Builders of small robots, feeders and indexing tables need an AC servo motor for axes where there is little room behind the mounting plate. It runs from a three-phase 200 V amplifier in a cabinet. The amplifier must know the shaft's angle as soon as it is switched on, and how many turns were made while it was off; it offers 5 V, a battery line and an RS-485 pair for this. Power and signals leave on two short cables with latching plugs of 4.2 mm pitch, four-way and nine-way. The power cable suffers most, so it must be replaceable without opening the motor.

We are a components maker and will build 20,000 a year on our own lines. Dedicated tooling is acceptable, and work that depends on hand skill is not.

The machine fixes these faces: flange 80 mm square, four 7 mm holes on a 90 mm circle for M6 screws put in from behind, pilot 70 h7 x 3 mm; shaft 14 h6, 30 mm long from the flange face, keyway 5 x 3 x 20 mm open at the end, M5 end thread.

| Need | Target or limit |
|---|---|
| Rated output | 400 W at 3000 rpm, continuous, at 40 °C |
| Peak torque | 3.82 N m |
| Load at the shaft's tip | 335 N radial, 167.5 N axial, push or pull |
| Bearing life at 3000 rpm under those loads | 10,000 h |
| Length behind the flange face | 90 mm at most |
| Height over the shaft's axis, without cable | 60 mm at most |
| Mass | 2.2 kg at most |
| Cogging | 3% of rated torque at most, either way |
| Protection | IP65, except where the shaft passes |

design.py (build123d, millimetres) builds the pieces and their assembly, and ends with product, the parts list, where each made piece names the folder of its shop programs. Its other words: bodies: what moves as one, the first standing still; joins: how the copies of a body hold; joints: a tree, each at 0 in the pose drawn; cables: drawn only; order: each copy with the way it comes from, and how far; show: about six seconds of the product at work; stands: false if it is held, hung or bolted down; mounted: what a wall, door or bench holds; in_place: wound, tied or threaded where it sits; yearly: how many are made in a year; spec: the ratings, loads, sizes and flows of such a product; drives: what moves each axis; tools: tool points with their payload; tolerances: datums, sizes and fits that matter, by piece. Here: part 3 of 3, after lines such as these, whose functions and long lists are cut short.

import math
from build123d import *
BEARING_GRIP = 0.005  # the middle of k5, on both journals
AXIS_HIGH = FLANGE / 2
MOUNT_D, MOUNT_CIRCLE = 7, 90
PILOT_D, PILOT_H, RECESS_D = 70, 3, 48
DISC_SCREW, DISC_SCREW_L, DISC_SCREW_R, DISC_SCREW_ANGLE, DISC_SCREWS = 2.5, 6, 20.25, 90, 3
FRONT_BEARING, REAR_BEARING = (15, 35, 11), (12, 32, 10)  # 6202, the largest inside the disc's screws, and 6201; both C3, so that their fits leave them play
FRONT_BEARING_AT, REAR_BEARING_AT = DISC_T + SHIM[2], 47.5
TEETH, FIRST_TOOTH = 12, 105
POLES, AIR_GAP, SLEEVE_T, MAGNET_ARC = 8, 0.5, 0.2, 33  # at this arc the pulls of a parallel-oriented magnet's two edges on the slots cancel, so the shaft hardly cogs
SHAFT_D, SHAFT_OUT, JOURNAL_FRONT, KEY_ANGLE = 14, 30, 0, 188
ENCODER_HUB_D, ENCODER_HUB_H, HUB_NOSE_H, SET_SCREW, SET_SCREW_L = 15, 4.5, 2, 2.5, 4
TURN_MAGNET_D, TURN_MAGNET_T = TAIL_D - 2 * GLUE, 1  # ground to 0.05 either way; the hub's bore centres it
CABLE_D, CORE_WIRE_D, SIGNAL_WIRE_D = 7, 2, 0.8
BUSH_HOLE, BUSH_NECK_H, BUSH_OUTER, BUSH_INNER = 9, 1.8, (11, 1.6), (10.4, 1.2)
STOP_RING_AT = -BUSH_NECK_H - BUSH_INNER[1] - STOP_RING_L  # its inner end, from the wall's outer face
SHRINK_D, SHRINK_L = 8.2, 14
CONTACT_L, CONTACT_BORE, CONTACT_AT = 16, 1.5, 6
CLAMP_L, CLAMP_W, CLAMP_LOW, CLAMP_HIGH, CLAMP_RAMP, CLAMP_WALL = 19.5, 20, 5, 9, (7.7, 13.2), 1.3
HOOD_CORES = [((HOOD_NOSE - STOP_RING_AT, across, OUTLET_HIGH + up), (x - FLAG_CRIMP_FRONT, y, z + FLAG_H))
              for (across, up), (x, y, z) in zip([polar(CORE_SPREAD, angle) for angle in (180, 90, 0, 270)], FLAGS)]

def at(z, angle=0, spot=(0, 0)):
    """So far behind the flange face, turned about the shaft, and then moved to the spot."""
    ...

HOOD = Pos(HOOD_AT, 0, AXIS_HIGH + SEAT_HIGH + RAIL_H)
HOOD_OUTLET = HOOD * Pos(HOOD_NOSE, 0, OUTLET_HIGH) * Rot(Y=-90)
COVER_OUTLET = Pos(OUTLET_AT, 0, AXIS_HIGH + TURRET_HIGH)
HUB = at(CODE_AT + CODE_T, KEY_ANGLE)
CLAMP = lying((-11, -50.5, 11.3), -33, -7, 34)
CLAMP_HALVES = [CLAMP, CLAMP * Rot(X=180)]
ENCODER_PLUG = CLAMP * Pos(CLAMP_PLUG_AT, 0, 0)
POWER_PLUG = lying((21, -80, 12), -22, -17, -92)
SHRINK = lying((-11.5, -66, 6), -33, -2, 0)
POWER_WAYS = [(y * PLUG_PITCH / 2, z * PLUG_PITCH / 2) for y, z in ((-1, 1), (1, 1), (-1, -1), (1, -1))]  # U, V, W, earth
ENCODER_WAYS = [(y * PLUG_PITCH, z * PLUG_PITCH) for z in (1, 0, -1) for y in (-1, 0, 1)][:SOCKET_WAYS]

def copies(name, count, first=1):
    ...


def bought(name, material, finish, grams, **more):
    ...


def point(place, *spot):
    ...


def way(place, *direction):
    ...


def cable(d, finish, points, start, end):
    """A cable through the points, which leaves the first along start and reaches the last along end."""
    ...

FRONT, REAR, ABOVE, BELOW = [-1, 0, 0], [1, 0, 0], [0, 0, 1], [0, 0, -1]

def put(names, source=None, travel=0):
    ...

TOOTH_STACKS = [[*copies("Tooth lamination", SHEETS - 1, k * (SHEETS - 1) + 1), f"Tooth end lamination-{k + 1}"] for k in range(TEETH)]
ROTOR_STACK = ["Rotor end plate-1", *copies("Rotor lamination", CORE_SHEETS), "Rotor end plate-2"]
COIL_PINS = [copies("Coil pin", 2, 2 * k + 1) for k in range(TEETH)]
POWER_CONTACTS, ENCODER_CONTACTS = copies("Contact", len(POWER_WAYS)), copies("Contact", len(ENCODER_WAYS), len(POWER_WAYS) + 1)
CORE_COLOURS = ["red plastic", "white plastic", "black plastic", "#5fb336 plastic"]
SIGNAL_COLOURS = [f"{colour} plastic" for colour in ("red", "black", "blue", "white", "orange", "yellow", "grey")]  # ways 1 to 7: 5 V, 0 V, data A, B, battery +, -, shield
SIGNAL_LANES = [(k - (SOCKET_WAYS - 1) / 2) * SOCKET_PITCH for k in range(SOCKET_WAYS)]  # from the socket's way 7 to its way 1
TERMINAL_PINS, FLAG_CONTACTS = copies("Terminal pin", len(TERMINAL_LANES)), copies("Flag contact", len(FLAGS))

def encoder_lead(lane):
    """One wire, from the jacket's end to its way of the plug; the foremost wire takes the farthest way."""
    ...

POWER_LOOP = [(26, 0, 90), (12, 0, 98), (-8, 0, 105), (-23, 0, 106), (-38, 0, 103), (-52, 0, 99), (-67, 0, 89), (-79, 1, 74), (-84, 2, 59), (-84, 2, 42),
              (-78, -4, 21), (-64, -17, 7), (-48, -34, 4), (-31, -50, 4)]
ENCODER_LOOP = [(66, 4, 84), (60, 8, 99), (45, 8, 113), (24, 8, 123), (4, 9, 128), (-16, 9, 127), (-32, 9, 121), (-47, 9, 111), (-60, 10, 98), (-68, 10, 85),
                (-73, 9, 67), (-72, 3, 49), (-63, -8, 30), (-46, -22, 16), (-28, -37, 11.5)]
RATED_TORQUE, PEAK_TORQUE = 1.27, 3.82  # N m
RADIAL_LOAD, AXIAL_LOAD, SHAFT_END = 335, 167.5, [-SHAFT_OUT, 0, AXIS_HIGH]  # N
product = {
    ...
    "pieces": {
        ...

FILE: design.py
        "Set screw": {"bought": f"ISO4026 M{SET_SCREW}x{SET_SCREW_L}"},
        "Terminal pin": bought("terminal pin 1 x 17, tinned brass, 10 A", "brass", "tinned", 0.11),
        "Flag contact": bought("flag crimp socket contact for 1 mm pins, 0.75 mm2, 10 A", "phosphor bronze", "tinned", 0.12),
        "Code disc": bought("chromed glass code disc 26 x 11 x 0.7, 512 lines and a 9-bit pseudo-random track", "glass", "clear", 0.76),
        # At a standstill it sees nine bits of the track at once, twice over and half a line apart, and the processor clocks them out; sine and cosine divide that line
        "Detector": bought("absolute encoder photodiode array, sine, cosine and 18 code diodes with clocked serial output, 3.3 V, DFN-6 3 x 3", "epoxy", "black plastic", 0.03),
        "Lamp": bought("point-source infrared LED 3 mm with collimating lens, 850 nm, 20 mA", "epoxy", "clear", 0.1),
        "Header": bought("stacking pin header 1x6, 1.27 mm pitch", "brass", "gold", 0.07),
        "Header bar": bought("stacking pin header 1x6, 1.27 mm pitch", "pbt, glass-filled", "black plastic", 0.02),
        "Header socket": bought("pin header, female 1x6, 1.27 mm pitch, 4.3 mm high", "pbt, glass-filled", "black plastic", 0.07),
        "Header contacts": bought("pin header, female 1x6, 1.27 mm pitch, 4.3 mm high", "phosphor bronze", "gold", 0.04),
        "Turn magnet": bought(f"neodymium disc magnet {TURN_MAGNET_D:g} x {TURN_MAGNET_T}, magnetised across", "neodymium", "nickel", 0.37),
        "Encoder socket": bought("JST SH socket SM07B-SRSS, 7 ways, keyed, 1 A", "nylon", "#efe8d5 plastic", 0.15),
        "Lead plug": bought("JST SH plug SHR-07V, 7 ways, keyed, 1 A", "nylon", "white plastic", 0.1),
        "Cable stop ring": bought("flanged ferrule 7 x 2.2, flange 10.4, hexagon crimp 8, the cable's strain relief clamp", "brass", "tinned", 0.44),
        "Cable sleeve": bought("heat-shrink sleeve 9.5 x 14", "polyolefin", "black rubber", 0.25),
        "Power plug": bought("latching plug housing, 4 ways, 4.2 mm pitch, 600 V 9 A", "nylon", "#232325 plastic", 1.4),
        "Encoder plug": bought("latching plug housing, 9 ways, 4.2 mm pitch", "nylon", "#232325 plastic", 2.8),
        "Contact": bought("crimp socket contact for 4.2 mm plugs, 9 A", "brass", "tinned", 0.2),
        "Label": bought("self-adhesive rating label 40 x 22", "polyester film", "#c4c4c0 plastic", 0.1),
    },
    "bodies": {
        "stator": ["Flange-1", "Frame-1", "Rear bracket-1"],
        "rotor": ["Shaft-1", *ROTOR_STACK, *copies("Magnet", POLES), "Magnet sleeve-1", "Front bearing inner ring-1", "Rear bearing inner ring-1", "Circlip-1",
                  "Encoder hub-1", "Code disc-1", "Set screw-1", "Turn magnet-1"],
    },
    "joins": [
        *[[a, b, "press"] for stack in (*TOOTH_STACKS, ROTOR_STACK) for a, b in zip(stack, stack[1:])],
        *[[end, f"Core end ring-{k + 1}", "press"] for stack in TOOTH_STACKS for k, end in enumerate((stack[0], stack[-1]))],
        *[[end_ring, "Frame-1", "press"] for end_ring in copies("Core end ring", 2)],
        *[[f"Insulator-{k + 1}", stack[-1], "overmould"] for k, stack in enumerate(TOOTH_STACKS)],
        *[[f"Coil-{k + 1}", f"Insulator-{k + 1}", "linked"] for k in range(TEETH)],
        *[[pin, other, how] for k, pins in enumerate(COIL_PINS) for pin in pins
          for other, how in ((f"Insulator-{k + 1}", "overmould"), (f"Coil-{k + 1}", "solder"), ("Connection board-1", "solder"))],
        *[[sheet, "Shaft-1", "press"] for sheet in ROTOR_STACK],  # on the knurl, against the collar
        *[[magnet, other, "glue"] for magnet in copies("Magnet", POLES) for other in ("Rotor end plate-1", "Magnet sleeve-1")],  # and to every sheet of the core
        ["Potting-1", "Frame-1", "glue"],  # and to all that it is cast round
        *[[other, pin, how] for pin in TERMINAL_PINS for other, how in (("Terminal block-1", "overmould"), ("Connection board-1", "solder"))],
        ["Circlip-1", "Shaft-1", "snap"],
        ["Front bearing outer ring-1", "Flange-1", "press"],
        ["Front bearing inner ring-1", "Shaft-1", "press"],
        ["Rear bearing inner ring-1", "Shaft-1", "press"],
        ["Code disc-1", "Encoder hub-1", "glue"],
        ["Turn magnet-1", "Shaft-1", "glue"],
        *[[pin, "Encoder base-1", "press"] for pin in copies("Board dowel", 2)],
        ["Detector-1", "Detector board-1", "solder"],
        ["Header-1", "Detector board-1", "solder"],
        ["Header contacts-1", "Encoder board-1", "solder"],
        ["Header-1", "Header contacts-1", "press"],  # spring contacts: the board lifts off when its screws are out
        ["Lamp-1", "Encoder board-1", "solder"],
        ["Encoder socket-1", "Encoder board-1", "solder"],
        ["Lead plug-1", "Encoder socket-1", "press"],  # a friction lock, pulled off by hand
        ["Cable bush-1", "Hood-1", "snap"],
        ["Cable bush-2", "Encoder cover-1", "snap"],
        # Each contact snaps behind a shoulder of its plug with two lances
        *[[contact, "Power plug-1", "press"] for contact in POWER_CONTACTS],
        *[[contact, "Encoder plug-1", "press"] for contact in ENCODER_CONTACTS],
        *[[contact, "Contact carrier-1", "glue"] for contact in FLAG_CONTACTS],  # the glue keeps the resin out of the sockets
        *[[contact, pin, "press"] for contact, pin in zip(FLAG_CONTACTS, [*TERMINAL_PINS, "Earth stud-1"])],  # spring contacts: the hood pulls off when its screws are out
        *[["Hood potting-1", other, "glue"] for other in ("Hood-1", "Contact carrier-1", "Cable stop ring-1")],
        ["Terminal block-1", "Frame-1", "glue"],
        ["Label-1", "Frame-1", "glue"],
    ],
    "joints": [{"name": "shaft", "type": "hinge", "on": "stator", "moves": "rotor", "at": [0, 0, AXIS_HIGH], "axis": REAR}],
    # 224 turns a phase under 8 poles, with the magnets at 100 C: 1.27 N m at just under 2.75 A, 3.82 N m at just under 8.6 A
    # The speed is the rated 3000 rpm, where the winding gives 94 V between lines; with less torque it runs up to 5000 rpm and 157 V
    "drives": [{"joint": "shaft", "by": ["Coil-1", "Magnet-1"], "rated": RATED_TORQUE, "peak": PEAK_TORQUE, "speed": 18000, "brake": False}],
    # Supplies, all from the amplifier in its cabinet, which also holds the fuses, the overload trip and the stop circuit:
    #   U, V, W: inverter on 200 V mains, 2.75 A rated, 8.6 A peak; power plug (9 A), 0.75 mm2 cores, flag contacts (10 A), terminal pins, connection board, twelve coils in star
    #   earth: power plug, green-yellow core, flag contact, stud in the frame; flange and rear bracket through their bare seams and the tie bolts
    #   5 V, 0.1 A: encoder plug, encoder cable, encoder socket; one 3.3 V regulator feeds line driver, lamp and detector, a second the processor
    #   3.6 V battery, 30 uA: the same way, through a diode to the second regulator, for the turn count; the position goes back on the RS-485 pair
    "cables": [
        cable(CABLE_D, "#252527 rubber", [point(HOOD_OUTLET, 0, 0, STOP_RING_AT), point(HOOD_OUTLET, 0, 0, BUSH_OUTER[1]), *POWER_LOOP, point(SHRINK, 0), point(SHRINK, SHRINK_L)],
              FRONT, way(SHRINK, 1)),
        cable(CABLE_D, "#252527 rubber", [point(COVER_OUTLET, 0, 0, STOP_RING_AT), point(COVER_OUTLET, 0, 0, BUSH_OUTER[1]), *ENCODER_LOOP, point(CLAMP, 0), point(CLAMP, CLAMP_RAMP[0])],
              ABOVE, way(CLAMP, 1)),
        *[cable(CORE_WIRE_D, colour, [point(SHRINK * Rot(X=-85), SHRINK_L, y * 0.55, z * 0.55), point(POWER_PLUG, 0, y, z), point(POWER_PLUG, CONTACT_AT, y, z)], way(SHRINK, 1), way(POWER_PLUG, 1))
          for colour, (y, z) in zip(CORE_COLOURS, POWER_WAYS)],
        *[cable(CORE_WIRE_D, colour, [point(HOOD, *spot) for spot in ends], REAR, REAR) for colour, ends in zip(CORE_COLOURS, HOOD_CORES)],
        *[cable(SIGNAL_WIRE_D, colour, encoder_lead(lane), BELOW, ABOVE) for colour, lane in zip(SIGNAL_COLOURS, reversed(SIGNAL_LANES))],
        *[cable(SIGNAL_WIRE_D, colour, [point(CLAMP, CLAMP_RAMP[0], y * 0.4, z * 0.4), point(ENCODER_PLUG, 0, y, z), point(ENCODER_PLUG, CONTACT_AT, y, z)], way(CLAMP, 1), way(CLAMP, 1))
          for colour, (y, z) in zip(SIGNAL_COLOURS, ENCODER_WAYS)],
    ],
    # Each cable, its stop ring crimped on, is threaded through its bush from inside and gets its plug last; the clamp is screwed shut on it
    # A jig in the hood's screw holes holds the carrier while the resin cures; the cover waits beside the encoder while its lead is plugged in
    # The frame is warmed to take the stator; coil pins and terminal pins are soldered and inspected together, through the open rear, before the pour
    # The rotor is magnetised and balanced once its sleeve is on; the front bearing is pressed in by both rings at once
    # The hub is locked on a mandrel, and the disc's track is centred on it within 0.003 under a camera before the glue is cured
    # The finished motor runs against a reference encoder; its zero and what is left of its angle error are stored in the processor
    "order": [
        *[{"group": f"tooth {k + 1}", "steps": [
            put(stack[0]), *[put(sheet, REAR, 2) for sheet in stack[1:]],
            put(COIL_PINS[k], REAR, 5),  # the mould holds them
            {"put": [f"Insulator-{k + 1}"], "in_place": "moulded"},
            {"put": [f"Coil-{k + 1}"], "in_place": "wound"}]} for k, stack in enumerate(TOOTH_STACKS)],
        {"group": "wound stator", "steps": [put("@tooth 1"), *[put(f"@tooth {k}", REAR, 45) for k in range(2, TEETH + 1)],
                                            put("Core end ring-1", FRONT, 8), put("Core end ring-2", REAR, 9)]},
        {"group": "terminals", "steps": [put(TERMINAL_PINS), put("Terminal block-1", ABOVE, 13)]},  # it is moulded round them
        {"group": "rotor core", "steps": [put(ROTOR_STACK[0]), *[put(sheet, REAR, 2) for sheet in ROTOR_STACK[1:]]]},

        {"group": "front end", "steps": [
            put("Shaft-1"), put("@rotor core", REAR, 60),
            *[put(magnet, way(at(0, KEY_ANGLE + 360 * k / POLES), 1), 8) for k, magnet in enumerate(copies("Magnet", POLES))],
            put("Magnet sleeve-1", REAR, 60),
            put(["Rear bearing inner ring-1", "Rear bearing outer ring-1"], REAR, 27),
            put("Flange-1", FRONT, 48),
            put(["Front bearing inner ring-1", "Front bearing outer ring-1"], FRONT, 46),
            put("Circlip-1", FRONT, 35), put("Shim-1", FRONT, 35), put("Bearing disc-1", FRONT, 35), put(copies("Disc screw", DISC_SCREWS), FRONT, 12),
            put("Frame O-ring-1", REAR, 65)]},
        {"group": "rear end", "steps": [put("Rear bracket-1"), put("Wave washer-1", FRONT, 14), put("Bearing O-ring-1", FRONT, 7), put("Frame O-ring-2", FRONT, 12)]},
        {"group": "carrier", "steps": [put("Contact carrier-1"), put(FLAG_CONTACTS, ABOVE, 9)]},
        {"group": "hood", "steps": [put("Hood-1"), put("Cable bush-1", FRONT, 5), {"put": ["Cable stop ring-1"], "path": [[1, 0, 0], [0, 0, -14]]},
                                    put("@carrier", BELOW, 14), {"put": ["Hood potting-1"], "in_place": "poured"}]},
        {"group": "base", "steps": [put("Encoder base-1"), put(copies("Board dowel", 2), REAR, 5)]},
        {"group": "detector", "steps": [put("Detector board-1"), put("Detector-1", REAR, 3), put(["Header-1", "Header bar-1"], REAR, 4)]},
        {"group": "disc", "steps": [put("Encoder hub-1"), put("Code disc-1", FRONT, 4)]},
        {"group": "main board", "steps": [put("Encoder board-1"), put("Encoder socket-1", REAR, 4), put("Lamp-1", FRONT, 4), put(["Header socket-1", "Header contacts-1"], FRONT, 4)]},
        {"group": "cover", "steps": [put("Encoder cover-1"), put("Cable bush-2", ABOVE, 5), {"put": ["Cable stop ring-2"], "path": [[0, 0, -3], [-16, 0, 0]]},
                                     put("Cable keeper-1", FRONT, 12), put("Cover O-ring-1", FRONT, 3)]},
        {"group": "power plug", "steps": [put("Power plug-1"), put(POWER_CONTACTS, way(POWER_PLUG, -1), 25)]},
        {"group": "encoder plug", "steps": [
            put("Encoder plug-1"), put(ENCODER_CONTACTS, way(CLAMP, -1), 25),
            *[put(f"{name}-{k + 1}", way(place, 0, 0, 1), 12) for name in ("Plug clamp half", "Clamp nut", "Clamp screw") for k, place in enumerate(CLAMP_HALVES)]]},
        put("Frame-1"), put("@wound stator", FRONT, 50), put("Connection board-1", REAR, 8), put("Earth stud-1", ABOVE, 6), put("@terminals", ABOVE, 12),
        {"put": ["Potting-1"], "in_place": "poured"}, put("Dowel-1", FRONT, 5), put("Dowel-2", REAR, 5),
        put("@front end", FRONT, 66),
        put("@rear end", REAR, 27), put(copies("Tie bolt", 4), REAR, 65),
        put("Hood gasket-1", ABOVE, 9), put("@hood", ABOVE, 10), put(copies("Hood screw", 2), ABOVE, 22),
        put("@base", REAR, 14), put(copies("Base screw", 2), REAR, 10),
        put("@detector", REAR, 12), put(copies("Detector screw", 2), REAR, 14),
        put("@disc", REAR, 12), put("Set screw-1", way(HUB, 1), 8), put("Turn magnet-1", REAR, 5),
        put("Lamp holder-1", REAR, 13), put("@main board", REAR, 9), put(copies("Board screw", 4), REAR, 14),
        put("Lead plug-1", BELOW, 6), put("@cover", REAR, 20), put(copies("Cover screw", 4), REAR, 22),
        put("Cable sleeve-1", way(SHRINK, 1), 16), put("@power plug", way(POWER_PLUG, 1), 10), put("@encoder plug", ABOVE, 30),
        put("Label-1", [0, -1, 0], 3),
    ],
    "show": [{"move": {"shaft": -90}, "seconds": 1}, {"move": {"shaft": 90}, "seconds": 1}, {"move": {"shaft": -1080}, "seconds": 2.5, "steady": True}, {"move": {"shaft": 0}, "seconds": 1.5}],
    "tools": [{"on": "Shaft-1", "at": SHAFT_END, "payload_kg": round(RADIAL_LOAD / 9.81)}],
    "stands": False,  # in use it is bolted to a machine by its flange
    "mounted": ["Flange-1"],
    "tolerances": {
        "Shaft": {"features": [{"at": [-SHAFT_D / 2, 0, -SHAFT_OUT / 2], "size": "h6"},
                               *[{"at": [(bore + BEARING_GRIP) / 2, 0, start + wide / 2], "size": "js5"}  # k5 on the bearing's bore
                                 for (bore, _, wide), start in ((FRONT_BEARING, FRONT_BEARING_AT), (REAR_BEARING, REAR_BEARING_AT))]]},
        "Flange": {"features": [{"at": [PILOT_D / 2, 0, -PILOT_H / 2], "size": "h7"}]},
    },
    # At rated speed the front bearing lasts about 20,000 h with the radial load at the middle of the shaft end, and half that with it at the tip
    "spec": {"grams": 1900, "volts": 200, "watts": 400, "mates": [["Flange-1", f"PCD {MOUNT_CIRCLE}"]],
             "loads": [{"on": "Shaft-1", "newtons": RADIAL_LOAD, "way": BELOW, "at": SHAFT_END}, {"on": "Shaft-1", "newtons": AXIAL_LOAD, "way": REAR, "at": SHAFT_END},
                       {"joint": "shaft", "newton_metres": PEAK_TORQUE}]},
}
